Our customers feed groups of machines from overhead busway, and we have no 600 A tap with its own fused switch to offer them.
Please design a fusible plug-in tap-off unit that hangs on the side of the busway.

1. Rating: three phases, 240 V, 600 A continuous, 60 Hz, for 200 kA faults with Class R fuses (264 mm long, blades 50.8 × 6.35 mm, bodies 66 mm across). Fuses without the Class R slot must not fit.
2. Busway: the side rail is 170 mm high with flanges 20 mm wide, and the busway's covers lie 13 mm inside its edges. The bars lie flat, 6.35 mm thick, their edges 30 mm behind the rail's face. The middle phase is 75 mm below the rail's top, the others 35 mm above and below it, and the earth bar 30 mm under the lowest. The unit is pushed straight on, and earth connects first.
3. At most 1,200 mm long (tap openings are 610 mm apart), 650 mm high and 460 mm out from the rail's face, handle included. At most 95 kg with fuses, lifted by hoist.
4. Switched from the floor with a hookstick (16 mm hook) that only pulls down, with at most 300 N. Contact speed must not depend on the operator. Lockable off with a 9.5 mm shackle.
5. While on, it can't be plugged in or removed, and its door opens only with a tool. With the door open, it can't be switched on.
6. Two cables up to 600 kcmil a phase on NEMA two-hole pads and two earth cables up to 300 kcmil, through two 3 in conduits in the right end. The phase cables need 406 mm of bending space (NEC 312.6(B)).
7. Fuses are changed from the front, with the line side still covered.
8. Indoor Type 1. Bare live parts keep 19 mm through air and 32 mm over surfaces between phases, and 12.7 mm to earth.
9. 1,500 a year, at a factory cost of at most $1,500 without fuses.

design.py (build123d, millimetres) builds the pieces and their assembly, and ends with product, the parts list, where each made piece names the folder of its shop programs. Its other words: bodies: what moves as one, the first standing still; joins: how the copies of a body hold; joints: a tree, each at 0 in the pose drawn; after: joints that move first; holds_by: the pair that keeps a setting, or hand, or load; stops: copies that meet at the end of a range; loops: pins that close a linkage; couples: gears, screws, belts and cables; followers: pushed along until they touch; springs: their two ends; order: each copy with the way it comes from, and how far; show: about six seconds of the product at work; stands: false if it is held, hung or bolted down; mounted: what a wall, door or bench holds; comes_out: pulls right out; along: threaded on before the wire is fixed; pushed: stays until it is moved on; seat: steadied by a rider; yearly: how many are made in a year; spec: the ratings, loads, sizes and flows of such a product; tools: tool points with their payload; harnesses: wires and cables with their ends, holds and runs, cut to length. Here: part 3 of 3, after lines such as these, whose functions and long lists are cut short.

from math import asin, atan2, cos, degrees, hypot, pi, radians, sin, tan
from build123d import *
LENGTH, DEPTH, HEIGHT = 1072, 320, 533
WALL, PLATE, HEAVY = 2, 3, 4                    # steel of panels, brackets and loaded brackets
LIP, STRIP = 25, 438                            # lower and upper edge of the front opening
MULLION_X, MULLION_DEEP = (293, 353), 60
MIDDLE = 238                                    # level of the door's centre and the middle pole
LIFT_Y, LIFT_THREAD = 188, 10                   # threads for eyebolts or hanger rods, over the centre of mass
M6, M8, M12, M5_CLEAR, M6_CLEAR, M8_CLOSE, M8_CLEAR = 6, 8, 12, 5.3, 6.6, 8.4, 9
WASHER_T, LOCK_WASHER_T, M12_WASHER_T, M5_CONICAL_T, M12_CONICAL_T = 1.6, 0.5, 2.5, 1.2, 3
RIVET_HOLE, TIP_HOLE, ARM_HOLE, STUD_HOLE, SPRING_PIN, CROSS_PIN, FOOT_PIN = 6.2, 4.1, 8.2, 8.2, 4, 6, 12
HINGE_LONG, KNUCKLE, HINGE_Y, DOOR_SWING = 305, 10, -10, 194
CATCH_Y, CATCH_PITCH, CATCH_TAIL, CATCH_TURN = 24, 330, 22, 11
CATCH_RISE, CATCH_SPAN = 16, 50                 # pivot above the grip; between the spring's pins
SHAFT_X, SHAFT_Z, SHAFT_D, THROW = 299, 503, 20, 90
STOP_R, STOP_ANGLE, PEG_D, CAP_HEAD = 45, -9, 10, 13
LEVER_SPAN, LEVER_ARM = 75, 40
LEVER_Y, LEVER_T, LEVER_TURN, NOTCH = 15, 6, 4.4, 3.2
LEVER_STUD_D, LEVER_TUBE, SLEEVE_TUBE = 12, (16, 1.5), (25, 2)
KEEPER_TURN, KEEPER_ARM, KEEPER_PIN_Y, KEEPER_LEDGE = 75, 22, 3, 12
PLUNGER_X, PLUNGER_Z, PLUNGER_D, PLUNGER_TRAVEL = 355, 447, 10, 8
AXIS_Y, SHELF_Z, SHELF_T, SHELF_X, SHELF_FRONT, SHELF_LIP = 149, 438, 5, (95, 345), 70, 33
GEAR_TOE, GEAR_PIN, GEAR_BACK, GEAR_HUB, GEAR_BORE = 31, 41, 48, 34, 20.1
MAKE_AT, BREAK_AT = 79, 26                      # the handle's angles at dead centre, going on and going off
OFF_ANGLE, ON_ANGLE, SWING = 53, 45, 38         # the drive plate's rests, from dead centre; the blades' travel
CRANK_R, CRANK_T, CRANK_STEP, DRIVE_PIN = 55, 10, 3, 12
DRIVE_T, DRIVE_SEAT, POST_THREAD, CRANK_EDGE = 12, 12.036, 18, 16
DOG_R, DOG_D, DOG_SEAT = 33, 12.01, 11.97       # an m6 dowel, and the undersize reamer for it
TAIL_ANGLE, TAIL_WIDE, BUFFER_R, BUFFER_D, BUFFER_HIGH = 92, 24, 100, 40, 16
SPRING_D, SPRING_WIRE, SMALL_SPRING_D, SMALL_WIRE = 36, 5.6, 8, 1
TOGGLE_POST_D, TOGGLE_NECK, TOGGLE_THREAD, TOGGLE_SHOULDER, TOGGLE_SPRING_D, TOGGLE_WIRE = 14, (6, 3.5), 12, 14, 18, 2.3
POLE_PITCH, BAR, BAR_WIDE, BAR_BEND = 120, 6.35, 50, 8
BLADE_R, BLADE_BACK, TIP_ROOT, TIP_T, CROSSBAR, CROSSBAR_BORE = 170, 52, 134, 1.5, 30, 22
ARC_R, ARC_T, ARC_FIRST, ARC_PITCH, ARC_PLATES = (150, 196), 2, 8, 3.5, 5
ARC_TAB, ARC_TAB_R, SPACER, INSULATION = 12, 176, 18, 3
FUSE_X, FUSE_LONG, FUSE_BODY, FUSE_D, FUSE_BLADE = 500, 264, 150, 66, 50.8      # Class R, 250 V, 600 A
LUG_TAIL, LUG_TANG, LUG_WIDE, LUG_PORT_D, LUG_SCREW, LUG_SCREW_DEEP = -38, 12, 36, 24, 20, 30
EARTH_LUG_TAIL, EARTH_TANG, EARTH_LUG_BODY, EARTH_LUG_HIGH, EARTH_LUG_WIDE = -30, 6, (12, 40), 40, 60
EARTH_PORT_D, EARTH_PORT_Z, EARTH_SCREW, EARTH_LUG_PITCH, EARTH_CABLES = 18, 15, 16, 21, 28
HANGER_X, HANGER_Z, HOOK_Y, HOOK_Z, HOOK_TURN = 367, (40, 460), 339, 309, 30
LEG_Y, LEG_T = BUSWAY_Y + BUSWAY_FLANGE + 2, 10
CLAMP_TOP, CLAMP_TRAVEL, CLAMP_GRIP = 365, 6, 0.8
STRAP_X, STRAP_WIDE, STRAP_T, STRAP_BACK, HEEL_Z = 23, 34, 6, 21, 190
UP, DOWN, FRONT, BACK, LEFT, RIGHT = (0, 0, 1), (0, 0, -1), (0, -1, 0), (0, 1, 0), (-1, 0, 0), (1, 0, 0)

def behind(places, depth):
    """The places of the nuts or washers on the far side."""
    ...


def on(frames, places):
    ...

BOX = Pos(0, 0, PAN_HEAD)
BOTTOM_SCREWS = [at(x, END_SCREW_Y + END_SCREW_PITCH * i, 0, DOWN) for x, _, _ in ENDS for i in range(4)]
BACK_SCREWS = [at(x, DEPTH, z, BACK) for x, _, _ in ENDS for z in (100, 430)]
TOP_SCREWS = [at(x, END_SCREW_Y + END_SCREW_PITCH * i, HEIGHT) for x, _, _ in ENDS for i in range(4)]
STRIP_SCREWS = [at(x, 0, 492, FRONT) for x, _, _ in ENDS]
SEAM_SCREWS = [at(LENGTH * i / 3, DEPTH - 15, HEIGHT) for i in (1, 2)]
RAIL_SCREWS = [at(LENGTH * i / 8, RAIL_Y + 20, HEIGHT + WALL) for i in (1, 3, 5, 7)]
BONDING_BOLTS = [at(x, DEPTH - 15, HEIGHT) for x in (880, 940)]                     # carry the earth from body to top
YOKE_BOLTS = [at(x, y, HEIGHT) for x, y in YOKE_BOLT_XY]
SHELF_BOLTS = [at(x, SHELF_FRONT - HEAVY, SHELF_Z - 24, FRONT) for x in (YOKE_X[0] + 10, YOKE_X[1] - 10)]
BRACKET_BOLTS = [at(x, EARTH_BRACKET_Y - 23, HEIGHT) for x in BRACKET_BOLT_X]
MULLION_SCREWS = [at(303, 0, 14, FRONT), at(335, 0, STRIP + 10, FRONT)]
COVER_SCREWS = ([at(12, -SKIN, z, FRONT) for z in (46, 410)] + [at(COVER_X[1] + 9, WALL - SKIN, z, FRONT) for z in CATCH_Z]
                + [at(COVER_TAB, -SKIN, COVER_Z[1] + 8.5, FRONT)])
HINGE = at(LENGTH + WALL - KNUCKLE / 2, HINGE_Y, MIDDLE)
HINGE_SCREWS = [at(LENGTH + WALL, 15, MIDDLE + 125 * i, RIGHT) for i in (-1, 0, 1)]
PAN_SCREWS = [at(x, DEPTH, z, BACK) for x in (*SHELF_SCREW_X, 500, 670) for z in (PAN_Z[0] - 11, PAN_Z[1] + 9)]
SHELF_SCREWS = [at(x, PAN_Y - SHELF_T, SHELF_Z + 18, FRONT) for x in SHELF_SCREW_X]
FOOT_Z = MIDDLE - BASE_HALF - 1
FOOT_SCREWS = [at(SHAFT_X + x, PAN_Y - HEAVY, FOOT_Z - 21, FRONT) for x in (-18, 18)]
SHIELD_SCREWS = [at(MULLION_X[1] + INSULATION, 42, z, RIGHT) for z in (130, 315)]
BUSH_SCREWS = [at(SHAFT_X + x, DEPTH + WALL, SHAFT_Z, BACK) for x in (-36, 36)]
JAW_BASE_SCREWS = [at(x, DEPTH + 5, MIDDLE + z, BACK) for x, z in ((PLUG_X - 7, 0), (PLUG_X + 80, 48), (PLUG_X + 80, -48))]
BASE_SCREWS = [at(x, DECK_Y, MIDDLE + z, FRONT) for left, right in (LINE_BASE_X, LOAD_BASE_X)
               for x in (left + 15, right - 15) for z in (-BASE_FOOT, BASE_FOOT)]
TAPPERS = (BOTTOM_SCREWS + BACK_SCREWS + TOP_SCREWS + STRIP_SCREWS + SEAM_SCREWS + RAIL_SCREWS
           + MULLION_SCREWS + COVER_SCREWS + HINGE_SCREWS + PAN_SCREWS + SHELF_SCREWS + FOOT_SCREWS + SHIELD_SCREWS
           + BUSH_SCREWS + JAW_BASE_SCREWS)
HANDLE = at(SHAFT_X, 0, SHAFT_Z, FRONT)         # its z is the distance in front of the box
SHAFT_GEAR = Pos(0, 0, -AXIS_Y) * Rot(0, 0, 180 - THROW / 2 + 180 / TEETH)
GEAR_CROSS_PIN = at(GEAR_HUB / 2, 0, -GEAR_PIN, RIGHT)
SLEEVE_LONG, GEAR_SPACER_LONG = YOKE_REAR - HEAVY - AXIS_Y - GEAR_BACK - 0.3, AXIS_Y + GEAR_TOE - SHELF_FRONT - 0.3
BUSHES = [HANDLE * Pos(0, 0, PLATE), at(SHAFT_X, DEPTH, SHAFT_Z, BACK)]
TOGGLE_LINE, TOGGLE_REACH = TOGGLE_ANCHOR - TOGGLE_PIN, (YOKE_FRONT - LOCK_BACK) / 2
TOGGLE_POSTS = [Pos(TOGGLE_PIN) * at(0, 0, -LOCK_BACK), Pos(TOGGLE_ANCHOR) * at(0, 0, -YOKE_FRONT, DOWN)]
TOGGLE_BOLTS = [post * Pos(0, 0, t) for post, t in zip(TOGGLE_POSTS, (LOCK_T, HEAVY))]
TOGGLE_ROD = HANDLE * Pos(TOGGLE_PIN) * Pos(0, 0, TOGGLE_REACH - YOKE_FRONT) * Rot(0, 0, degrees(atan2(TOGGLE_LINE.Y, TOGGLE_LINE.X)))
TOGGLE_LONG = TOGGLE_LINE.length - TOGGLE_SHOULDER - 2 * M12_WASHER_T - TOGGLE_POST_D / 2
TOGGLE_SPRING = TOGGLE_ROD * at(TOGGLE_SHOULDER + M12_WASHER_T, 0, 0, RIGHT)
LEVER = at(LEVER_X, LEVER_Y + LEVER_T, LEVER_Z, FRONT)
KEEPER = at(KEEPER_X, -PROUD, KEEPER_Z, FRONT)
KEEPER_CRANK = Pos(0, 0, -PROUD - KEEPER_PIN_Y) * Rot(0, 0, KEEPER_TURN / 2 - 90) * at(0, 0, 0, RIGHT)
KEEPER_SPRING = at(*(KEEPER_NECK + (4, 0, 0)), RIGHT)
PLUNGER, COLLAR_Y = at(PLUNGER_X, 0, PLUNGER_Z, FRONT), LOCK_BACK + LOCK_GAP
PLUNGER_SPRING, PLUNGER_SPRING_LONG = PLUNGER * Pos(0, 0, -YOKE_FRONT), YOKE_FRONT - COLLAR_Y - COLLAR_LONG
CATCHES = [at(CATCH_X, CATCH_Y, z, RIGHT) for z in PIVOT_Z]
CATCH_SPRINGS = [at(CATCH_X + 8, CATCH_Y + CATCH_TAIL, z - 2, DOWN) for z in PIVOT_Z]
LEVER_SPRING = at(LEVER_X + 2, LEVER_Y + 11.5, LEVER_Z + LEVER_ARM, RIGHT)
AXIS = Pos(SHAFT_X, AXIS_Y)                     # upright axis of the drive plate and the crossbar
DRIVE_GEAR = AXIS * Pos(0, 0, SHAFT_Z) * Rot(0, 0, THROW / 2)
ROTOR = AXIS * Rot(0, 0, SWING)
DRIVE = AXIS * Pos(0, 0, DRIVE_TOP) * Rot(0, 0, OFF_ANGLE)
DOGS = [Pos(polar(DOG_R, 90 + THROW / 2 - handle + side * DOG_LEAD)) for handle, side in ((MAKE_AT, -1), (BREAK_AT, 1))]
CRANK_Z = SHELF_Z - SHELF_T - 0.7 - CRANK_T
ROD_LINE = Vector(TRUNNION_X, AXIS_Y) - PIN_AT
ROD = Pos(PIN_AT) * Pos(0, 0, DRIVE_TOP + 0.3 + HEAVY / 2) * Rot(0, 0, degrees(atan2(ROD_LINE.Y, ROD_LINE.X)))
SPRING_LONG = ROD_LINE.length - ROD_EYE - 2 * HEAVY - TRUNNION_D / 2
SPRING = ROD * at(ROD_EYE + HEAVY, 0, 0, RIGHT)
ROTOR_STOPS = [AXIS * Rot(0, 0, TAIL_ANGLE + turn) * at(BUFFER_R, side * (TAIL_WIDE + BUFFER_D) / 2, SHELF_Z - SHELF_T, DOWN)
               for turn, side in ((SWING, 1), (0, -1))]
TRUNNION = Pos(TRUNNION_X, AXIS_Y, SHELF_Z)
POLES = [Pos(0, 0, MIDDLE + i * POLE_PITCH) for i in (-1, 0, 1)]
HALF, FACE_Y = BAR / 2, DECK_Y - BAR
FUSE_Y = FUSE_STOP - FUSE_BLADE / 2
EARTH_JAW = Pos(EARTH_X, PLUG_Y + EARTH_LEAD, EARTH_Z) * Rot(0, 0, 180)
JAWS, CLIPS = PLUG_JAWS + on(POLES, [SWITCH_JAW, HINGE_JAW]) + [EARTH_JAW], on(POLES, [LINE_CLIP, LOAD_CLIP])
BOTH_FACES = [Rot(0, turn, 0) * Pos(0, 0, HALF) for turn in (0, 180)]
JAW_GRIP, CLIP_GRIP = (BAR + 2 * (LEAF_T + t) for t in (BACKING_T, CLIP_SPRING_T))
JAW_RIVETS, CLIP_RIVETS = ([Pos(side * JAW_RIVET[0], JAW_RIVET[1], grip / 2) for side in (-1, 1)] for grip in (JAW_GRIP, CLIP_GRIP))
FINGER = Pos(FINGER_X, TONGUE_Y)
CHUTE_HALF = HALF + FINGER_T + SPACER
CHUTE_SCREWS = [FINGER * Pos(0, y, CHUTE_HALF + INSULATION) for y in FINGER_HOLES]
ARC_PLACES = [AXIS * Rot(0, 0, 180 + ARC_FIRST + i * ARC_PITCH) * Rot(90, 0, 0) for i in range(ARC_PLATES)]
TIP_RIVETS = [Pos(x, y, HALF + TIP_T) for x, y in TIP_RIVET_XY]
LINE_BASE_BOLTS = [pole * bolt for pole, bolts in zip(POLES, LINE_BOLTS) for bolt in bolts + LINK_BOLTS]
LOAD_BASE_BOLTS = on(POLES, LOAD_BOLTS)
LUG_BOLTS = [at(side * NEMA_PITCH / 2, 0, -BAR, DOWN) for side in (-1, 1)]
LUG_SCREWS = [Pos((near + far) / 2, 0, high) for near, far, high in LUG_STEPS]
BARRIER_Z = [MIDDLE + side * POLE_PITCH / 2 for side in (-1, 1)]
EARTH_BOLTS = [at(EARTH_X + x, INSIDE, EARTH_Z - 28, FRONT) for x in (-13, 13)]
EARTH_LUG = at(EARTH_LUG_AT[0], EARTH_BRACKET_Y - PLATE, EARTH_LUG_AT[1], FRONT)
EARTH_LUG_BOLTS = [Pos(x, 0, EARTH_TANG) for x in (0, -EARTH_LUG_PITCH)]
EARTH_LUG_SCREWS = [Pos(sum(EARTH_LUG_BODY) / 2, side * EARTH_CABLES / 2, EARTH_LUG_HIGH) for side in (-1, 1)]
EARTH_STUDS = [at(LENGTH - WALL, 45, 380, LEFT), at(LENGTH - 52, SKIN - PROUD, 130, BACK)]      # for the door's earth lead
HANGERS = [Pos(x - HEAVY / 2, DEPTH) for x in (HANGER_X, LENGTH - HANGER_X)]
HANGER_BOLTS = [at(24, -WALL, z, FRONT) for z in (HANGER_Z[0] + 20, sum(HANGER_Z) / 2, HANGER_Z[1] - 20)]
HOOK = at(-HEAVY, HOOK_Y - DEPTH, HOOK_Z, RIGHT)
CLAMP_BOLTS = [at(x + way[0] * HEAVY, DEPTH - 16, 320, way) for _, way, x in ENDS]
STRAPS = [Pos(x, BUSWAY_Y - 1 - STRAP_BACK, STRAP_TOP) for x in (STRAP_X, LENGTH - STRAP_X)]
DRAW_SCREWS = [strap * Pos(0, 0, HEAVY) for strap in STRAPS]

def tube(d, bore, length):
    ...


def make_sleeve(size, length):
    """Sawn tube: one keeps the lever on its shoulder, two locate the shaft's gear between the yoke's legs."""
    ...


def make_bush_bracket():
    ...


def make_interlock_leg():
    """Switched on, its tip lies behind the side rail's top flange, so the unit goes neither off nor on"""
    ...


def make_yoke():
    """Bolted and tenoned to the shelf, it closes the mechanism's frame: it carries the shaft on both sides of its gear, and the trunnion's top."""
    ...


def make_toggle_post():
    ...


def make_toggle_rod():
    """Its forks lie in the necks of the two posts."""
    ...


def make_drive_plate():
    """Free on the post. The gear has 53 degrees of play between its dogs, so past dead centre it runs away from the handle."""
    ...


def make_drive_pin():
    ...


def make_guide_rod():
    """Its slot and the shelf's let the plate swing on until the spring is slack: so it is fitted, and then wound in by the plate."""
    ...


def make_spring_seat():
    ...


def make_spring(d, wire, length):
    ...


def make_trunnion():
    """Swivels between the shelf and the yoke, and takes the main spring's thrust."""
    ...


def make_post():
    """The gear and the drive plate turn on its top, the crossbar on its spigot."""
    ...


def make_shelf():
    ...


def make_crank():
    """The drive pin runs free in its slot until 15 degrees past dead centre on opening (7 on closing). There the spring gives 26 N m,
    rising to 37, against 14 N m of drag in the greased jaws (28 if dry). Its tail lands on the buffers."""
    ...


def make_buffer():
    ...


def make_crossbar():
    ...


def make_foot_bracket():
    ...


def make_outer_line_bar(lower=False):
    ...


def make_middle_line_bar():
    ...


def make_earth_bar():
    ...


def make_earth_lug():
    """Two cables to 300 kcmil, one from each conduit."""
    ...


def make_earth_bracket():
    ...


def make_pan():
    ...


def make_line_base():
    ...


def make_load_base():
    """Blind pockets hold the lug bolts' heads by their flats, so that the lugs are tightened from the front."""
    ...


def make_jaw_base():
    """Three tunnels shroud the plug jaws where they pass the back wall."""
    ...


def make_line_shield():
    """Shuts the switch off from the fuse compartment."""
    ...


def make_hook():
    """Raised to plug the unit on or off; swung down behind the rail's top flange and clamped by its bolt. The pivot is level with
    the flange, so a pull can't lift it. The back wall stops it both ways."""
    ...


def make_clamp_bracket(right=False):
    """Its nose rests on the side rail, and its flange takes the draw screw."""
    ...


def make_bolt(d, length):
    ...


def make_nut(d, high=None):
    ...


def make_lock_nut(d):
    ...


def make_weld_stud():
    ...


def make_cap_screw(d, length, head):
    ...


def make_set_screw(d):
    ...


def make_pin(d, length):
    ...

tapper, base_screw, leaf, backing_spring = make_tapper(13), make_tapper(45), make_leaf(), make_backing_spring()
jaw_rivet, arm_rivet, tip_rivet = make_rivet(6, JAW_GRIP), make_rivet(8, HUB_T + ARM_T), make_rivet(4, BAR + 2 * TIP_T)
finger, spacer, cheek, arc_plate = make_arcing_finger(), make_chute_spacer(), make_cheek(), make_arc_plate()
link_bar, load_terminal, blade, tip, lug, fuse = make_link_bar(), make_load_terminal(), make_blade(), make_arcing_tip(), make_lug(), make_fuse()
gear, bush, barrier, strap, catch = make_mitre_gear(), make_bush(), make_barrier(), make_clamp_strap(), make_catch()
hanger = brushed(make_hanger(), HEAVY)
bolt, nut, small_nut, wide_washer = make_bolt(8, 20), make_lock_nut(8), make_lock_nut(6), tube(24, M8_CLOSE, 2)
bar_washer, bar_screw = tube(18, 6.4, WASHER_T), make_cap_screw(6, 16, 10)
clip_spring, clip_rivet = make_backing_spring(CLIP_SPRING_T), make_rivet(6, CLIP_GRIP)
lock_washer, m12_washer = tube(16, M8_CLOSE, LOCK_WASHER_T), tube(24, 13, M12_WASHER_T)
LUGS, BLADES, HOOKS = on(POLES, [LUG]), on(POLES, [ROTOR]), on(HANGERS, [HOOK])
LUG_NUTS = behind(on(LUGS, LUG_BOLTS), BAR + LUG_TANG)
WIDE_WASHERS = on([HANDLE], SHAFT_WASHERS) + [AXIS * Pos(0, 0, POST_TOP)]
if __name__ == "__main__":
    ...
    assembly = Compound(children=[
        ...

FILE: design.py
        *[BOX * HANDLE * p * make_toggle_post() for p in TOGGLE_POSTS],  # Toggle post
        BOX * HANDLE * TOGGLE_BOLTS[0] * Pos(0, 0, LOCK_WASHER_T) * make_cap_screw(8, 20, CAP_HEAD),  # Post screw-1
        BOX * HANDLE * TOGGLE_BOLTS[1] * Pos(0, 0, LOCK_WASHER_T) * make_bolt(8, 12),  # Post bolt-1
        BOX * TOGGLE_ROD * make_toggle_rod(),  # Toggle rod-1
        BOX * TOGGLE_SPRING * make_spring(TOGGLE_SPRING_D, TOGGLE_WIRE, TOGGLE_LONG),  # Handle spring-1
        *[BOX * TOGGLE_SPRING * Pos(0, 0, z) * m12_washer for z in (TOGGLE_LONG, -M12_WASHER_T)],  # Toggle washer
        BOX * HANDLE * Pos(0, 0, -LEG_Y - LEG_T) * make_interlock_leg(),  # Interlock leg-1
        *[BOX * p * wide_washer for p in WIDE_WASHERS],  # Wide washer
        *[BOX * p * lock_washer for p in on(WIDE_WASHERS, [Pos(0, 0, 2)]) + on([HANDLE], TOGGLE_BOLTS)],  # Lock washer
        *[BOX * p * Pos(0, 0, 2 + LOCK_WASHER_T) * make_bolt(8, 16) for p in WIDE_WASHERS],  # End bolt
        *[BOX * p * bush for p in BUSHES],  # Shaft bush
        BOX * make_bush_bracket(),  # Bush bracket-1
        BOX * make_yoke(),  # Shaft yoke-1
        *[BOX * p * make_bolt(6, 10) for p in YOKE_BOLTS],  # Yoke bolt
        BOX * behind([HANDLE], AXIS_Y + GEAR_BACK)[0] * make_sleeve(SLEEVE_TUBE, SLEEVE_LONG),  # Thrust sleeve-1
        BOX * behind([HANDLE], SHELF_FRONT)[0] * make_sleeve(SLEEVE_TUBE, GEAR_SPACER_LONG),  # Gear spacer-1
        *[BOX * p * gear for p in (HANDLE * SHAFT_GEAR, DRIVE_GEAR)],  # Mitre gear
        BOX * HANDLE * SHAFT_GEAR * behind([GEAR_CROSS_PIN], 1)[0] * make_pin(CROSS_PIN, 32),  # Gear pin-1
        BOX * make_shelf(),  # Mechanism shelf-1
        BOX * AXIS * Pos(0, 0, SHELF_Z) * make_post(),  # Pivot post-1
        BOX * DRIVE * make_drive_plate(),  # Drive plate-1
        *[BOX * DRIVE * p * Pos(0, 0, 0.5 - DRIVE_T) * make_pin(DOG_D, 20) for p in DOGS],  # Drive dog
        BOX * DRIVE * Pos(-CRANK_R, 0) * make_drive_pin(),  # Drive pin-1
        BOX * ROD * make_guide_rod(),  # Guide rod-1
        BOX * SPRING * make_spring(SPRING_D, SPRING_WIRE, SPRING_LONG),  # Main spring-1
        *[BOX * SPRING * Pos(0, 0, z) * make_spring_seat() for z in (SPRING_LONG, -HEAVY)],  # Spring seat
        BOX * TRUNNION * make_trunnion(),  # Spring trunnion-1
        *[BOX * p * make_bolt(6, 16) for p in BRACKET_BOLTS],  # Bracket bolt
        *[BOX * p * small_nut for p in behind(BRACKET_BOLTS, WALL + PLATE)],  # Bracket nut
        *[BOX * p * make_bolt(6, 20) for p in SHELF_BOLTS],  # Shelf bolt
        *[BOX * p * small_nut for p in behind(SHELF_BOLTS, HEAVY + SHELF_T)],  # Shelf nut
        *[BOX * p * make_buffer() for p in ROTOR_STOPS],  # Crank buffer
        *[BOX * p * Pos(0, 0, BUFFER_HIGH) * m12_washer for p in ROTOR_STOPS],  # Buffer washer
        *[BOX * p * Pos(0, 0, BUFFER_HIGH + M12_WASHER_T) * make_cap_screw(12, 30, 18) for p in ROTOR_STOPS],  # Crank stop
        *[BOX * p * make_nut(12, 6) for p in behind(ROTOR_STOPS, SHELF_T)],  # Jam nut
        BOX * ROTOR * Pos(0, 0, CRANK_Z) * make_crank(),  # Crank-1
        BOX * ROTOR * make_crossbar(),  # Crossbar-1
        BOX * ROTOR * Pos(0, 0, FOOT_Z - 8) * make_pin(FOOT_PIN, 24),  # Foot pin-1
        BOX * make_foot_bracket(),  # Foot bracket-1
        *[BOX * p * blade for p in BLADES],  # Blade
        *[BOX * p * Pos(0, 0, z) * tip for p in BLADES for z in (HALF, -HALF - TIP_T)],  # Arcing tip
        *[BOX * p * tip_rivet for p in on(BLADES, TIP_RIVETS)],  # Tip rivet
        BOX * POLES[0] * make_outer_line_bar(lower=True),  # Lower line bar-1
        BOX * POLES[1] * make_middle_line_bar(),  # Middle line bar-1
        BOX * POLES[2] * make_outer_line_bar(),  # Upper line bar-1
        *[BOX * p * link_bar for p in POLES],  # Link bar
        *[BOX * p * load_terminal for p in POLES],  # Load terminal
        BOX * make_earth_bar(),  # Earth bar-1
        *[BOX * p * leaf for p in on(JAWS + CLIPS, BOTH_FACES)],  # Contact leaf
        *[BOX * p * backing_spring for p in on(JAWS, BOTH_FACES)],  # Backing spring
        *[BOX * p * jaw_rivet for p in on(JAWS, JAW_RIVETS)],  # Jaw rivet
        *[BOX * p * clip_spring for p in on(CLIPS, BOTH_FACES)],  # Clip spring
        *[BOX * p * clip_rivet for p in on(CLIPS, CLIP_RIVETS)],  # Clip rivet
        *[BOX * p * finger for p in on(POLES, on([FINGER], BOTH_FACES))],  # Arcing finger
        *[BOX * p * spacer for p in on(POLES, on([FINGER], BOTH_FACES))],  # Chute spacer
        *[BOX * p * Pos(0, 0, z) * cheek for p in POLES for z in (CHUTE_HALF, -CHUTE_HALF - INSULATION)],  # Chute cheek
        *[BOX * p * arc_plate for p in on(POLES, ARC_PLACES)],  # Arc plate
        *[BOX * p * tube(11, M5_CLEAR, M5_CONICAL_T) for p in on(POLES, CHUTE_SCREWS)],  # Chute washer
        *[BOX * p * Pos(0, 0, M5_CONICAL_T) * make_cap_screw(5, 60, 8.5) for p in on(POLES, CHUTE_SCREWS)],  # Chute screw
        *[BOX * p * make_lock_nut(5) for p in behind(on(POLES, CHUTE_SCREWS), 2 * (CHUTE_HALF + INSULATION))],  # Chute nut
        *[BOX * p * bar_washer for p in LINE_BASE_BOLTS + LOAD_BASE_BOLTS],  # Bar washer
        *[BOX * p * Pos(0, 0, WASHER_T) * bar_screw for p in LINE_BASE_BOLTS + LOAD_BASE_BOLTS],  # Bar screw
        *[BOX * p * Pos(FUSE_X, FUSE_Y) * fuse for p in POLES],  # Fuse
        *[BOX * p * lug for p in LUGS],  # Load lug
        *[BOX * p * make_set_screw(LUG_SCREW) for p in on(LUGS, LUG_SCREWS)],  # Lug set screw
        *[BOX * p * m12_washer for p in on(LUGS, LUG_BOLTS) + LUG_NUTS],  # Lug washer
        *[BOX * p * Pos(0, 0, M12_WASHER_T) * make_bolt(12, 40) for p in on(LUGS, LUG_BOLTS)],  # Lug bolt
        *[BOX * p * Pos(0, 0, M12_WASHER_T) * tube(29, 13, M12_CONICAL_T) for p in LUG_NUTS],  # Conical washer
        *[BOX * p * Pos(0, 0, M12_WASHER_T + M12_CONICAL_T) * make_nut(12) for p in LUG_NUTS],  # Lug nut
        BOX * make_earth_bracket(),  # Earth bracket-1
        BOX * EARTH_LUG * make_earth_lug(),  # Earth lug-1
        *[BOX * EARTH_LUG * p * make_set_screw(EARTH_SCREW) for p in EARTH_LUG_SCREWS],  # Earth set screw
        *[BOX * p * bolt for p in EARTH_BOLTS + on([EARTH_LUG], EARTH_LUG_BOLTS) + BONDING_BOLTS],  # Earth bolt
        *[BOX * p * nut for p in behind(EARTH_BOLTS, WALL + BAR) + behind(on([EARTH_LUG], EARTH_LUG_BOLTS), EARTH_TANG + PLATE) + behind(BONDING_BOLTS, 2 * WALL)],  # Earth nut
        *[BOX * p * make_weld_stud() for p in EARTH_STUDS],  # Earth stud
        *[BOX * p * Pos(0, 0, 2) * small_nut for p in EARTH_STUDS],  # Earth stud nut
        BOX * make_pan(),  # Mounting pan-1
        BOX * make_line_base(),  # Line base-1
        BOX * make_load_base(),  # Load base-1
        *[BOX * p * base_screw for p in BASE_SCREWS],  # Base screw
        BOX * make_jaw_base(),  # Jaw base-1
        *[BOX * Pos(0, 0, z) * barrier for z in BARRIER_Z],  # Phase barrier
        BOX * make_line_shield(),  # Line shield-1
        *[BOX * p * hanger for p in HANGERS],  # Hanger
        *[BOX * p * make_hook() for p in HOOKS],  # Hook
        *[BOX * p * lock_washer for p in behind(HOOKS, 0)],  # Hook washer
        *[BOX * p * bolt for p in behind(HOOKS, LOCK_WASHER_T)],  # Hook bolt
        *[BOX * p * Pos(0, 0, 2 * HEAVY) * nut for p in HOOKS],  # Hook nut
        BOX * make_clamp_bracket(),  # Left clamp bracket-1
        BOX * make_clamp_bracket(right=True),  # Right clamp bracket-1
        *[BOX * p * strap for p in STRAPS],  # Clamp strap
        *[BOX * p * make_bolt(8, 30) for p in DRAW_SCREWS],  # Draw screw
        *[BOX * p * nut for p in behind(DRAW_SCREWS, HEAVY + STRAP_T + CLAMP_TRAVEL)],  # Draw screw nut
        *[BOX * p * bolt for p in on(HANGERS, HANGER_BOLTS) + CLAMP_BOLTS],  # Hanger bolt
        *[BOX * p * nut for p in behind(on(HANGERS, HANGER_BOLTS) + CLAMP_BOLTS, WALL + HEAVY)],  # Hanger nut
    ])


# The product
def copies(name, count, first=0):
    return [f"{name}-{first + i + 1}" for i in range(count)]


def point(place):
    return list((BOX * place).position)


def put(names, way=None, travel=60, **more):
    names = [name if name[0] == "@" or name[-1].isdigit() else f"{name}-1" for name in ([names] if isinstance(names, str) else names)]
    return {"put": names, **({"from": list(way), "travel": travel} if way else {}), **more}


def group(name, *steps):
    return {"group": name, "steps": list(steps)}


def reach_in(names, way, travel=20):
    """In through the front opening, then across to its place."""
    return put(names, path=[list(travel * Vector(way)), [0, -DEPTH - 60, 0]])


def tappers(places):
    return [f"Tapping screw-{TAPPERS.index(p) + 1}" for p in places]


def tap_in(places, way):
    return put(tappers(places), way)


def end_bolt(number, way):
    return [put(f"{name}-{number}", way) for name in ("Wide washer", "Lock washer", "End bolt")]


def rivet_up(jaw):
    """Leaves, springs and rivets of one of the jaws or, counting on, of the fuse clips."""
    spring, rivet, n = ("Backing spring", "Jaw rivet", jaw) if jaw < len(JAWS) else ("Clip spring", "Clip rivet", jaw - len(JAWS))
    return ([put(f"{name}-{2 * j + face}", way) for name, j in (("Contact leaf", jaw), (spring, n)) for face, way in ((1, UP), (2, DOWN))]
            + [put(copies(rivet, 2, 2 * n), UP)])


def pole_groups(i, line_bar):
    upper, lower, jaw, clip = 2 * i + 1, 2 * i + 2, 3 + 2 * i, len(JAWS) + 2 * i
    return [
        group(f"chute {i}", put(f"Chute cheek-{lower}"), put(copies("Arc plate", ARC_PLATES, ARC_PLATES * i), UP), put(f"Chute cheek-{upper}", UP)),
        group(f"line {i}", put(line_bar), *rivet_up(i), *rivet_up(jaw), put(f"Arcing finger-{upper}", UP), put(f"Arcing finger-{lower}", DOWN),
              put(f"Chute spacer-{upper}", UP), put(f"Chute spacer-{lower}", DOWN), put(f"@chute {i}", FRONT, 150),
              *[put(copies(name, 2, 2 * i), UP, 70) for name in ("Chute washer", "Chute screw")], put(copies("Chute nut", 2, 2 * i), DOWN)),
        group(f"link {i}", put(f"Link bar-{i + 1}"), *rivet_up(jaw + 1), *rivet_up(clip)),
        group(f"load {i}", put(f"Load terminal-{i + 1}"), *rivet_up(clip + 1), put(f"Load lug-{i + 1}", FRONT, 110),
              *[put(copies(name, 2, 2 * i), BACK) for name in ("Lug washer", "Lug bolt")], put(copies("Lug washer", 2, 6 + 2 * i), FRONT),
              *[put(copies(name, 2, 2 * i), FRONT) for name in ("Conical washer", "Lug nut", "Lug set screw")]),
        group(f"blade {i}", put(f"Blade-{i + 1}"), put(f"Arcing tip-{upper}", UP), put(f"Arcing tip-{lower}", DOWN), put(copies("Tip rivet", 2, 2 * i), UP))]


def three(name):
    return [f"@{name} {i}" for i in range(3)]


def made(material, finish, *names):
    return {name: {"folder": name.lower().replace(" ", "_"), "material": material, "finish": finish} for name in names}


def bought(part, *names, **more):
    return {name: {"bought": part, **more} for name in names}


GREY, ZINC, SILVER, TIN, RED_GRP = "#848d8f paint", "zinc steel", "silver", "tin", "#9c3a2e plastic"
ALONG_ROD, ALONG_TOGGLE, GEAR_PIN_WAY = ROD_LINE.normalized(), Plane(TOGGLE_ROD).x_dir, Plane(HANDLE * SHAFT_GEAR).x_dir
TAKE_UP, GIVE, PLATE_TURN = MAKE_AT - OFF_ANGLE, OFF_ANGLE - BREAK_AT, OFF_ANGLE + ON_ANGLE
UNLATCHED = {"lower catch": CATCH_TURN, "upper catch": CATCH_TURN}
product = {
    "name": "Fusible busway plug-in unit, 600 A, 240 V, three poles",
    "yearly": 1500,
    "pieces": {
        **made("steel DC01", GREY, "Body", "Top", "Left end wall", "Right end wall", "Top rail", "Mullion", "Line cover", "Door", "Keeper bracket"),
        # S355MC, the grade for cold bending
        **made("structural steel S355", GREY, "Padlock bracket"),
        **made("structural steel S355", ZINC, "Long arm", "Short arm", "Hub", "Shaft yoke", "Interlock lever", "Interlock cam", "Mechanism shelf",
               "Drive plate", "Crank", "Lock plate", "Mounting pan", "Foot bracket", "Hanger", "Hook", "Left clamp bracket", "Right clamp bracket",
               "Clamp strap"),
        **made("structural steel S355", "blackened steel", "Door catch"),
        **made("steel DC01", ZINC, "Bush bracket", "Arcing tip", "Arc plate"),
        **made("mild steel S235", ZINC, "Backing plate", "Interlock leg", "Pivot post", "Guide rod", "Spring seat", "Toggle rod", "Earth bracket",
               "Lever spacer", "Thrust sleeve", "Gear spacer"),
        **made("free-cutting steel 11SMnPb30", ZINC, "Catch stud", "Lever stud", "Keeper", "Spring trunnion", "Door plunger", "Toggle post"),
        **made("alloy steel 42CrMo4", ZINC, "Operating shaft"),
        **made("alloy steel 42CrMo4", "blackened steel", "Mitre gear", "Drive pin"),
        **made("spring steel", "blackened steel", "Main spring", "Handle spring"),
        **made("stainless steel 304", "stainless steel", "Catch spring", "Lever spring", "Plunger spring"),
        **made("stainless spring steel 301", "stainless steel", "Backing spring", "Clip spring", "Arcing finger"),
        **made("copper ETP", SILVER, "Contact leaf", "Blade"),
        **made("copper ETP", TIN, "Lower line bar", "Middle line bar", "Upper line bar", "Link bar", "Load terminal", "Earth bar"),
        **made("aluminium A356", TIN, "Load lug"), **made("aluminium 6061-T6", TIN, "Earth lug"),
        **made("BMC", "#3a3a3c plastic", "Line base", "Load base", "Jaw base"),
        **made("GPO-3 laminate", RED_GRP, "Phase barrier", "Line shield", "Chute cheek"),
        **made("pultruded GRP", RED_GRP, "Chute spacer"),
        **made("G10 laminate", "#b9c48a plastic", "Crossbar"),
        **made("PA6", "white plastic", "Shaft bush"),
        **made("TPU", "#ee5a52 plastic", "Eye ring"),
        **made("rubber PU", "#b5651d plastic", "Crank buffer"),
        **bought("Class R cartridge fuse 600 A 250 V 200 kA", "Fuse", finish="#d9cfb4 plastic", material="copper", grams=1500),
        **bought("continuous hinge 305 long, weld-on", "Hinge fixed leaf", "Hinge door leaf", finish=GREY, material="mild steel S235"),
        **bought("TAPPING 5.5x13", "Tapping screw"), **bought("TAPPING 5.5x45", "Base screw"),
        **bought("ISO4017 M8x16", "End bolt"), **bought("ISO4017 M8x20", "Hanger bolt", "Hook bolt", "Earth bolt"), **bought("ISO4017 M8x30", "Draw screw"),
        **bought("ISO4017 M8x12", "Post bolt"), **bought("ISO4762 M8x20", "Post screw"), **bought("ISO4017 M6x10", "Yoke bolt"),
        **bought("ISO4017 M6x16", "Bracket bolt"), **bought("ISO4017 M6x20", "Shelf bolt"), **bought("ISO4017 M12x40", "Lug bolt"),
        **bought("ISO4762 M8x16", "Handle stop"), **bought("ISO4762 M12x30", "Crank stop"), **bought("ISO4762 M5x60", "Chute screw"),
        **bought("ISO4762 M6x16", "Bar screw"),     # with a thread-locking patch
        **bought("ISO4026 M20x20", "Lug set screw"), **bought("ISO4026 M16x16", "Earth set screw"),
        **bought("ISO7040 M8", "Draw screw nut", "Hanger nut", "Hook nut", "Earth nut", "Stop nut"), **bought("ISO7040 M5", "Chute nut"),
        **bought("ISO7040 M6", "Bracket nut", "Shelf nut", "Earth stud nut"), **bought("ISO4035 M12", "Jam nut"), **bought("ISO4032 M12", "Lug nut"),
        **bought("ISO7089 M8", "Catch washer"), **bought("ISO7089 M12", "Lug washer", "Buffer washer", "Toggle washer"),
        **bought("DIN137 M8", "Lock washer", "Hook washer"), **bought("STUD M4x38", "Lever anchor"), **bought("ISO10511 M4", "Anchor nut"),
        **bought("DIN6799 6", "Stud clip"), **bought("DIN6799 8", "Keeper clip"), **bought("DIN6799 9", "Lever clip"),
        **bought(f"RIVET 6x{JAW_GRIP:g}", "Jaw rivet"), **bought(f"RIVET 6x{CLIP_GRIP:g}", "Clip rivet"),
        **bought("RIVET 8x14", "Arm rivet"), **bought("RIVET 4x9.35", "Tip rivet"),
        **bought("wide washer DIN 9021 8.4 x 24 x 2", "Wide washer", finish=ZINC, material="mild steel S235"),
        **bought("wide washer DIN 9021 6.4 x 18 x 1.6", "Bar washer", finish=ZINC, material="mild steel S235"),
        **bought("conical spring washer DIN 6796 13 x 29 x 3", "Conical washer", finish="blackened steel", material="spring steel"),
        **bought("conical spring washer DIN 6796 5.3 x 11 x 1.2", "Chute washer", finish="blackened steel", material="spring steel"),
        **bought("hardened dowel pin ISO 8734 12 m6 x 20", "Drive dog", finish="steel", material="bearing steel 100Cr6"),
        **bought("hexagon weld nut DIN 929 M10", "Lifting nut", finish=GREY, material="mild steel S235",
                 threads=[{"male": False, "d": LIFT_THREAD, "pitch": 1.5, "from": [0, 0, 0], "to": [0, 0, 8]}]),
        **bought("heavy coiled spring pin ISO 8748 6 x 32", "Gear pin", finish="blackened steel", material="spring steel"),
        **bought("grooved pin ISO 8740 10 x 18", "Stop peg", finish=ZINC, material="steel C45"),
        **bought("grooved pin ISO 8745 12 x 24", "Foot pin", finish=ZINC, material="steel C45"),
        **bought("grooved pin with neck DIN 1469 4 x 16", "Catch spring pin", "Lever pin", finish=ZINC, material="steel C45"),
        **bought("grooved pin with neck DIN 1469 4 x 30", "Keeper pin", finish=ZINC, material="steel C45"),
        **bought("weld stud ISO 13918 M6 x 12", "Earth stud", finish=ZINC, material="mild steel S235",
                 threads=[{"male": True, "d": M6, "pitch": 1, "from": [0, 0, 1], "to": [0, 0, 12]}]),
    },
    "bodies": {
        "box": ["Body-1"],
        "handle": ["Operating shaft-1", "Hub-1", "Long arm-1", "Short arm-1", "Eye ring-1", "Stop peg-1", "Interlock cam-1", "Interlock leg-1",
                   "Mitre gear-1", "Gear pin-1", *copies("Arm rivet", 4), *copies("Wide washer", 2), *copies("Lock washer", 2), *copies("End bolt", 2),
                   "Lock plate-1", "Toggle post-1", "Lock washer-4", "Post screw-1"],
        "toggle": ["Toggle rod-1", "Toggle washer-2"],
        "toggle seat": ["Toggle washer-1", "Handle spring-1"],
        "gear": ["Mitre gear-2"],
        "drive": ["Drive plate-1", "Drive pin-1", *copies("Drive dog", 2)],
        "rod": ["Guide rod-1", "Spring seat-2", "Main spring-1"],
        "seat": ["Spring seat-1", "Spring trunnion-1"],
        "blades": ["Crossbar-1", "Crank-1", "Foot pin-1", *copies("Blade", 3), *copies("Arcing tip", 6), *copies("Tip rivet", 6)],
        "lever": ["Interlock lever-1", "Lever pin-1"],
        "door": ["Door-1", "Hinge door leaf-1", "Earth stud-2", "Earth stud nut-2", "Keeper bracket-1", "Lever spring-2"],
        "keeper": ["Keeper-1", "Keeper clip-1", "Keeper pin-1"],
        "plunger": ["Door plunger-1", "Keeper clip-2"],
        "lower catch": ["Door catch-1", "Catch spring pin-1"],
        "upper catch": ["Door catch-2", "Catch spring pin-2"],
        **{f"fuse {i}": [f"Fuse-{i}"] for i in (1, 2, 3)},
        **{f"draw screw {i}": [f"Draw screw-{i}", f"Draw screw nut-{i}"] for i in (1, 2)},
        **{f"hook {i}": [f"Hook-{i}"] for i in (1, 2)},
        **{f"clamp {i}": [f"Clamp strap-{i}"] for i in (1, 2)},
    },
    "joins": [
        ["Padlock bracket-1", "Line cover-1", "weld"],      # spot welds
        ["Keeper bracket-1", "Door-1", "weld"],             # spot welds
        ["Lifting nut-1", "Left end wall-1", "weld"], ["Lifting nut-2", "Right end wall-1", "weld"],        # projection welds
        ["Hinge door leaf-1", "Door-1", "weld"],            # stitch welds
        ["Pivot post-1", "Mechanism shelf-1", "weld"],      # fillet round the collar
        ["Earth stud-1", "Right end wall-1", "weld"], ["Earth stud-2", "Door-1", "weld"],
        ["Eye ring-1", "Long arm-1", "snap"],
        *[[pin, seat, "press"] for pin, seat in (
            ("Stop peg-1", "Hub-1"), ("Gear pin-1", "Operating shaft-1"), ("Drive pin-1", "Drive plate-1"), ("Foot pin-1", "Crossbar-1"),
            ("Drive dog-1", "Drive plate-1"), ("Drive dog-2", "Drive plate-1"), ("Keeper pin-1", "Keeper-1"),
            ("Lever pin-1", "Interlock lever-1"), ("Lever anchor-1", "Top-1"), ("Catch spring pin-1", "Door catch-1"),
            ("Catch spring pin-2", "Door catch-2"), ("Catch spring pin-3", "Mullion-1"), ("Catch spring pin-4", "Mullion-1"))],
        *[[plate, cheek, "stake"] for i in range(3) for plate in copies("Arc plate", ARC_PLATES, ARC_PLATES * i) for cheek in copies("Chute cheek", 2, 2 * i)],
    ],
    "joints": [
        {"name": "handle", "type": "hinge", "on": "box", "moves": "handle", "at": point(HANDLE), "axis": FRONT, "range": [0, THROW],
         "after": {"snap": 0}, "holds_by": ["Handle spring-1", "Toggle washer-2"]},
        {"name": "toggle", "type": "hinge", "on": "handle", "moves": "toggle", "at": point(TOGGLE_ROD), "axis": FRONT},
        {"name": "toggle seat", "type": "slide", "on": "toggle", "moves": "toggle seat", "at": point(TOGGLE_SPRING * Pos(0, 0, TOGGLE_LONG)),
         "axis": list(ALONG_TOGGLE), "range": [-9, 0]},
        {"name": "gear", "type": "hinge", "on": "box", "moves": "gear", "at": point(DRIVE), "axis": DOWN, "range": [0, THROW]},
        # The lost motion between gear and plate: the handle pushes the plate to dead centre, and the main spring alone throws it on
        {"name": "snap", "type": "hinge", "on": "gear", "moves": "drive", "at": point(DRIVE), "axis": DOWN, "range": [-TAKE_UP, GIVE],
         "after": {"handle": PLATE_TURN - GIVE}, "holds_by": ["Main spring-1", "Spring seat-1"]},
        {"name": "rod", "type": "hinge", "on": "drive", "moves": "rod", "at": point(ROD), "axis": UP},
        # The spring only presses the seat against the trunnion, which swivels with it
        {"name": "seat", "type": "slide", "on": "rod", "moves": "seat", "at": point(SPRING * Pos(0, 0, SPRING_LONG)), "axis": list(ALONG_ROD), "range": [-29, 0]},
        {"name": "blades", "type": "hinge", "on": "box", "moves": "blades", "at": point(AXIS * POLES[1]), "axis": DOWN, "range": [0, SWING]},
        {"name": "plunger", "type": "slide", "on": "box", "moves": "plunger", "at": point(PLUNGER), "axis": FRONT, "range": [0, PLUNGER_TRAVEL]},
        {"name": "interlock", "type": "hinge", "on": "box", "moves": "lever", "at": point(LEVER), "axis": BACK, "range": [0, LEVER_TURN]},
        *[{"name": name, "type": "hinge", "on": "box", "moves": name, "at": point(place), "axis": RIGHT, "range": [0, CATCH_TURN]}
          for name, place in zip(("lower catch", "upper catch"), CATCHES)],
        # It opens only with the handle off or the keeper turned. It has no stay: its edge meets the hinge's fixed leaf
        {"name": "door", "type": "hinge", "on": "box", "moves": "door", "at": point(HINGE), "axis": UP, "range": [0, DOOR_SWING],
         "after": UNLATCHED},
        {"name": "release", "type": "hinge", "on": "door", "moves": "keeper", "at": point(KEEPER), "axis": BACK, "range": [0, KEEPER_TURN]},
        *[{"name": f"fuse {i + 1}", "type": "slide", "on": "box", "moves": f"fuse {i + 1}", "at": point(pole * Pos(FUSE_X, FUSE_Y)), "axis": FRONT,
           "range": [0, 80], "comes_out": True, "after": {**UNLATCHED, "door": 110}, "holds_by": [f"Contact leaf-{21 + 4 * i}", f"Fuse-{i + 1}"]}
          for i, pole in enumerate(POLES)],
        *[{"name": f"draw screw {i + 1}", "type": "hinge", "on": "box", "moves": f"draw screw {i + 1}", "at": point(place), "axis": UP,
           "range": [0, 360 * CLAMP_TRAVEL / 1.25], "holds_by": [f"Draw screw-{i + 1}", f"Clamp strap-{i + 1}"]} for i, place in enumerate(DRAW_SCREWS)],
        *[{"name": f"clamp {i + 1}", "type": "slide", "on": "box", "moves": f"clamp {i + 1}", "at": point(place), "axis": DOWN,
           "range": [0, CLAMP_TRAVEL]} for i, place in enumerate(STRAPS)],
        *[{"name": f"hook {i + 1}", "type": "hinge", "on": "box", "moves": f"hook {i + 1}", "at": point(place * HOOK), "axis": RIGHT,
           "range": [0, HOOK_TURN], "holds_by": [f"Hook washer-{i + 1}", f"Hook-{i + 1}"]} for i, place in enumerate(HANGERS)],
    ],

    "loops": [{"between": ["seat", "box"], "at": point(TRUNNION), "axis": UP},
              {"between": ["toggle", "box"], "type": "slot", "along": list(ALONG_TOGGLE), "at": point(TOGGLE_ROD * Pos(TOGGLE_LINE.length, 0)), "axis": FRONT}],
    "couples": [{"follows": "gear", "drive": "handle", "ratio": 1, "between": ["Mitre gear-2", "Mitre gear-1"]},
                *[{"follows": f"clamp {i}", "drive": f"draw screw {i}", "ratio": 1.25 / 360, "between": [f"Clamp strap-{i}", f"Draw screw-{i}"]} for i in (1, 2)]],
    "followers": [{"joint": "blades", "between": ["Crank-1", "Drive pin-1"], "pushed": True},
                  {"joint": "interlock", "between": ["Interlock lever-1", "Interlock cam-1"], "toward": 1},
                  {"joint": "toggle seat", "between": ["Toggle washer-1", "Toggle post-2"], "toward": 1},
                  {"joint": "plunger", "between": ["Door plunger-1", "Door-1"], "toward": 1}],
    "stops": [{"joint": "handle", "at": 0, "between": ["Stop peg-1", "Handle stop-1"]},
              {"joint": "handle", "at": THROW, "between": ["Stop peg-1", "Handle stop-2"]},
              {"joint": "blades", "at": 0, "between": ["Crank-1", "Crank buffer-1"]},
              {"joint": "blades", "at": SWING, "between": ["Crank-1", "Crank buffer-2"]},
              {"joint": "snap", "at": -TAKE_UP, "between": ["Drive dog-1", "Mitre gear-2"]},
              {"joint": "snap", "at": GIVE, "between": ["Drive dog-2", "Mitre gear-2"]},
              {"joint": "plunger", "at": PLUNGER_TRAVEL, "between": ["Keeper clip-2", "Shaft yoke-1"]},
              *[{"joint": "release", "at": angle, "between": ["Keeper pin-1", "Keeper bracket-1"]} for angle in (0, KEEPER_TURN)],
              *[{"joint": f"hook {i}", "at": angle, "between": [f"Hook-{i}", "Body-1"]} for i in (1, 2) for angle in (0, HOOK_TURN)],
              {"joint": "door", "at": 0, "between": ["Door-1", "Top-1"]},
              {"joint": "door", "at": DOOR_SWING, "between": ["Door-1", "Hinge fixed leaf-1"]},
              *[{"joint": name, "at": angle, "between": [f"Catch spring pin-{i + 1}", "Mullion-1"]}
                for i, name in enumerate(("lower catch", "upper catch")) for angle in (0, CATCH_TURN)]],
    "springs": [{"copy": "Main spring-1", "from": ["rod", point(SPRING)], "to": ["seat", point(SPRING * Pos(0, 0, SPRING_LONG))]},
                {"copy": "Lever spring-1", "from": ["lever", point(LEVER_SPRING)], "to": ["box", point(LEVER_SPRING * Pos(0, 0, LEVER_SPAN - 4))]},
                {"copy": "Lever spring-2", "from": ["keeper", point(KEEPER_SPRING)], "to": ["door", point(KEEPER_SPRING * Pos(0, 0, LEVER_SPAN - 4))]},
                {"copy": "Plunger spring-1", "from": ["box", point(PLUNGER_SPRING)], "to": ["plunger", point(PLUNGER_SPRING * Pos(0, 0, PLUNGER_SPRING_LONG))]},
                {"copy": "Handle spring-1", "from": ["toggle", point(TOGGLE_SPRING)], "to": ["toggle seat", point(TOGGLE_SPRING * Pos(0, 0, TOGGLE_LONG))]},
                *[{"copy": f"Catch spring-{i + 1}", "from": [name, point(CATCH_SPRINGS[i])], "to": ["box", point(CATCH_SPRINGS[i] * Pos(0, 0, CATCH_SPAN - 4))]}
                  for i, name in enumerate(("lower catch", "upper catch"))]],
    # The lead's rings go on with the door open, and only then are the studs' nuts tightened
    "harnesses": [{"name": "Door earth", "after": "@door",
                   "ends": {end: {"on": f"Earth stud-{i + 1}", "by": "ring M6", "at": point(EARTH_STUDS[i] * Pos(0, 0, 1)), "out": out}
                            for i, (end, out) in enumerate((("wall", DOWN), ("door", UP)))},
                   "runs": [["wall", 300, point(Pos(LENGTH - 25, 15, MIDDLE)), "door"]],
                   "wires": [["PE", "wall.1", "door.1", "6 mm2 green-yellow flex"]]}],
    "order": [
        *[step for i, bar in enumerate(("Lower line bar", "Middle line bar", "Upper line bar")) for step in pole_groups(i, bar)],
        group("line base", put("Line base"), put(three("line"), FRONT, 200), put(three("link"), FRONT),
              put(copies("Bar washer", 12), BACK), put(copies("Bar screw", 12), BACK)),
        group("load base", put("Load base"), put(three("load"), FRONT), put(copies("Bar washer", 6, 12), BACK), put(copies("Bar screw", 6, 12), BACK)),
        group("drive", put("Drive plate"), put(copies("Drive dog", 2), UP), put("Guide rod", UP), put("Drive pin", UP), put("Spring seat-2", ALONG_ROD, 180),
              put("Main spring", ALONG_ROD, 180), put("Spring seat-1", ALONG_ROD)),
        group("toggle", put("Toggle rod"), *[put(name, ALONG_TOGGLE, 90) for name in ("Toggle washer-2", "Handle spring", "Toggle washer-1")]),
        group("lock", put("Lock plate"), put("Toggle post-1", BACK), put("Lock washer-4", FRONT), put("Post screw", FRONT)),
        # The whole drive is built, timed and tried on the bench
        group("mechanism", put("Mechanism shelf"), put("Pivot post", UP),
              *[put(copies(name, 2), DOWN) for name in ("Crank buffer", "Buffer washer", "Crank stop")], put(copies("Jam nut", 2), UP),
              put("@drive", UP), put("Spring trunnion", UP), put("Mitre gear-2", UP), *end_bolt(3, UP), put("Mitre gear-1", UP, 80),
              put("Shaft yoke", UP, 140), put(copies("Shelf bolt", 2), FRONT), put(copies("Shelf nut", 2), path=[[0, 16, 0], [0, 0, -60]]),
              put(["Thrust sleeve", "Gear spacer"], RIGHT), put("Operating shaft", BACK, 400), put("Gear pin", path=[list(-36 * GEAR_PIN_WAY), [150, 0, 0]]),
              put("@lock", FRONT, 100), put("Interlock cam", FRONT), put("@toggle", ALONG_TOGGLE), put("Toggle post-2", ALONG_TOGGLE),
              put("Lock washer-5", BACK), put("Post bolt", BACK), put("Plunger spring", FRONT, 100), put("Door plunger", FRONT, 120), put("Keeper clip-2", RIGHT)),
        group("crossbar", put("Crossbar"), put("Foot pin", DOWN), put("Crank", UP)),
        group("interior", put("Mounting pan"), put(["@line base", "@load base"], FRONT, 150), put(copies("Base screw", 8), FRONT),
              put("Foot bracket", FRONT), tap_in(FOOT_SCREWS, FRONT), put(copies("Phase barrier", 2), FRONT, 260), put(three("blade"), FRONT, 200),
              put("@crossbar", UP, 400), put("@mechanism", UP), tap_in(SHELF_SCREWS, FRONT)),
        group("earth jaw", put("Earth bar"), *rivet_up(JAWS.index(EARTH_JAW))),
        group("lever", put("Interlock lever"), put("Lever pin", BACK)),
        group("top", put("Top"), put("Top rail", UP), tap_in(RAIL_SCREWS, UP),
              put("Earth bracket", DOWN), put(copies("Bracket bolt", 2), UP), put(copies("Bracket nut", 2), DOWN), put("Earth lug", FRONT),
              put(copies("Earth bolt", 2, 2), FRONT), put(copies("Earth nut", 2, 2), BACK), put(copies("Earth set screw", 2), FRONT),
              put("Backing plate", FRONT), put(copies("Handle stop", 2), FRONT), put(copies("Stop nut", 2), BACK),
              put("Lever anchor", FRONT), put("Lever stud", FRONT, 80), put("@lever", BACK, 80), put("Lever spacer", BACK),
              put("Lever spring-1", BACK), put("Anchor nut", BACK)),
        group("left wall", put("Left end wall"), put("Lifting nut-1", DOWN)),
        group("right wall", put("Right end wall"), put("Lifting nut-2", DOWN), put("Earth stud-1", LEFT)),
        group("cover", put("Line cover"), put("Padlock bracket", FRONT)),
        group("door", put("Door"), put(["Hinge door leaf", "Hinge fixed leaf"], RIGHT), put("Keeper bracket", BACK), put("Earth stud-2", BACK),
              put("Keeper", FRONT), put("Keeper clip-1", path=[[0, 0, 20], [0, 60, 0]]), put("Keeper pin", Plane(KEEPER * KEEPER_CRANK).z_dir),
              put("Lever spring-2", BACK), put("Earth stud nut-2", BACK)),
        group("handle", put("Hub"), put("Stop peg", FRONT), put(["Long arm", "Short arm"], FRONT), put(copies("Arm rivet", 4), FRONT), put("Eye ring", FRONT)),
        put("Body"), put("@earth jaw", BACK), put(copies("Earth bolt", 2), FRONT), put(copies("Earth nut", 2), BACK),
        put("Jaw base", BACK, 120), tap_in(JAW_BASE_SCREWS, BACK),
        put(copies("Hanger", 2), BACK), put(copies("Hanger bolt", 6), FRONT), put(copies("Hanger nut", 6), BACK),
        *[put(copies(name, 2), LEFT, 30) for name in ("Hook", "Hook washer", "Hook bolt")], put(copies("Hook nut", 2), RIGHT),
        put("@interior", path=[[0, -120, 0], [0, 0, 30], [0, -350, 0]]), tap_in(PAN_SCREWS, BACK),
        put("@left wall", LEFT), put("@right wall", RIGHT), tap_in(BOTTOM_SCREWS, DOWN), tap_in(BACK_SCREWS, BACK),
        put("Left clamp bracket", LEFT), put("Right clamp bracket", RIGHT), put("Hanger bolt-7", LEFT), put("Hanger bolt-8", RIGHT),
        put("Hanger nut-7", path=[[18, 0, 0], [15, -30, 0], [0, 0, 250]]), put("Hanger nut-8", path=[[-18, 0, 0], [-15, -30, 0], [0, 0, 250]]),
        put(copies("Draw screw", 2), UP), put(copies("Clamp strap", 2), DOWN),
        *[put(f"Draw screw nut-{i}", path=[[0, 0, -20], [inward, 0, 0], [0, 120, 0]]) for i, inward in ((1, 40), (2, -40))],
        put("@top", path=[[0, -30, 0], [0, 0, 20], [0, -70, 0], [0, 0, 200]]), tap_in(TOP_SCREWS + SEAM_SCREWS, UP), put(copies("Yoke bolt", 3), UP),
        reach_in("Lever clip", DOWN, 50), put(copies("Earth bolt", 2, 4), UP), reach_in(copies("Earth nut", 2, 4), DOWN, 120),
        put("Mullion", path=[[0, 0, -20], [0, -100, 0]], turn={"at": point(Pos(MULLION_X[1] - 15, 0, STRIP - 23)), "axis": FRONT, "angle": 35}),
        tap_in(STRIP_SCREWS + MULLION_SCREWS, FRONT), put("Line shield", FRONT, 280), reach_in(tappers(SHIELD_SCREWS), RIGHT),
        reach_in(copies("Catch stud", 2), LEFT, 70), *[reach_in(copies(name, 2), RIGHT) for name in ("Catch washer", "Door catch")],
        put(copies("Stud clip", 2), FRONT), reach_in(copies("Catch spring pin", 4), RIGHT), reach_in(copies("Catch spring", 2), RIGHT),
        put("Shaft bush-1", FRONT), put("Shaft bush-2", BACK, 100), put("Bush bracket", BACK, 100), tap_in(BUSH_SCREWS, BACK),
        put("Interlock leg", BACK), *end_bolt(2, BACK), reach_in("Earth stud nut-1", LEFT, 60),
        put(copies("Fuse", 3), FRONT, 250), put("@cover", FRONT), tap_in(COVER_SCREWS, FRONT),
        put("@door", path=[[0, 0, 5.5], [0, -60, 0]]), tap_in(HINGE_SCREWS, RIGHT),
        put("@handle", FRONT), *end_bolt(1, FRONT),
    ],
    "show": [*[{"move": {"handle": handle, "snap": plate - handle}, "seconds": seconds} for handle, plate, seconds in (
                 (TAKE_UP, 0, 0.3), (MAKE_AT, OFF_ANGLE, 0.7), (MAKE_AT, PLATE_TURN, 0.15), (THROW, PLATE_TURN, 0.2),
                 (PLATE_TURN - GIVE, PLATE_TURN, 0.4), (BREAK_AT, OFF_ANGLE, 0.6), (BREAK_AT, 0, 0.15), (0, 0, 0.3))],
             {"move": UNLATCHED, "seconds": 0.4}, {"move": {"door": 110}, "seconds": 1.6},
             {"move": {"door": 0}, "seconds": 1.2}, {"move": {"lower catch": 0, "upper catch": 0}, "seconds": 0.3}],
    "stands": False,
    "mounted": ["Hanger-1", "Hanger-2"],    # the hooks, clamp brackets and straps grip the same rail
    "spec": {
        # IP20 holds on the busway, which then covers the plug jaws
        "volts": 240, "amps": 600, "hz": 60, "ka": 200, "bil_kv": 6, "watts_lost": 270, "cooling": "AN", "ip": "IP20", "grams": 84500, "size": [LENGTH, None, None],
        "mates": [*[[copy, "NEMA pad 2"] for copy in copies("Load terminal", 3)], ["Load lug-1", "NEMA lug 2"],
                  ["Link bar-1", "Class R fuse clip 600 A"], ["Contact leaf-1", "busway phase bar"], ["Earth bar-1", "busway earth bar"],
                  ["Hanger-1", "busway side rail"], ["Hook-1", "busway side rail"], ["Clamp strap-1", "busway side rail"]],
        # On a hoist, with both clamps let down and both hooks raised
        "swap": {"pull": FRONT, "grip": "Lifting nut-1", "release": "hook 1", "live": False, "tools": True},
        "work": [{"drive": "handle", "by": "arm", "out": "gear", "travel": THROW}, {"drive": "snap", "by": "spring", "out": "blades", "travel": SWING}],
        "loads": [{"joint": "handle", "newtons": 250}],
    },
}
product["pieces"]["Arc plate"]["set"] = True
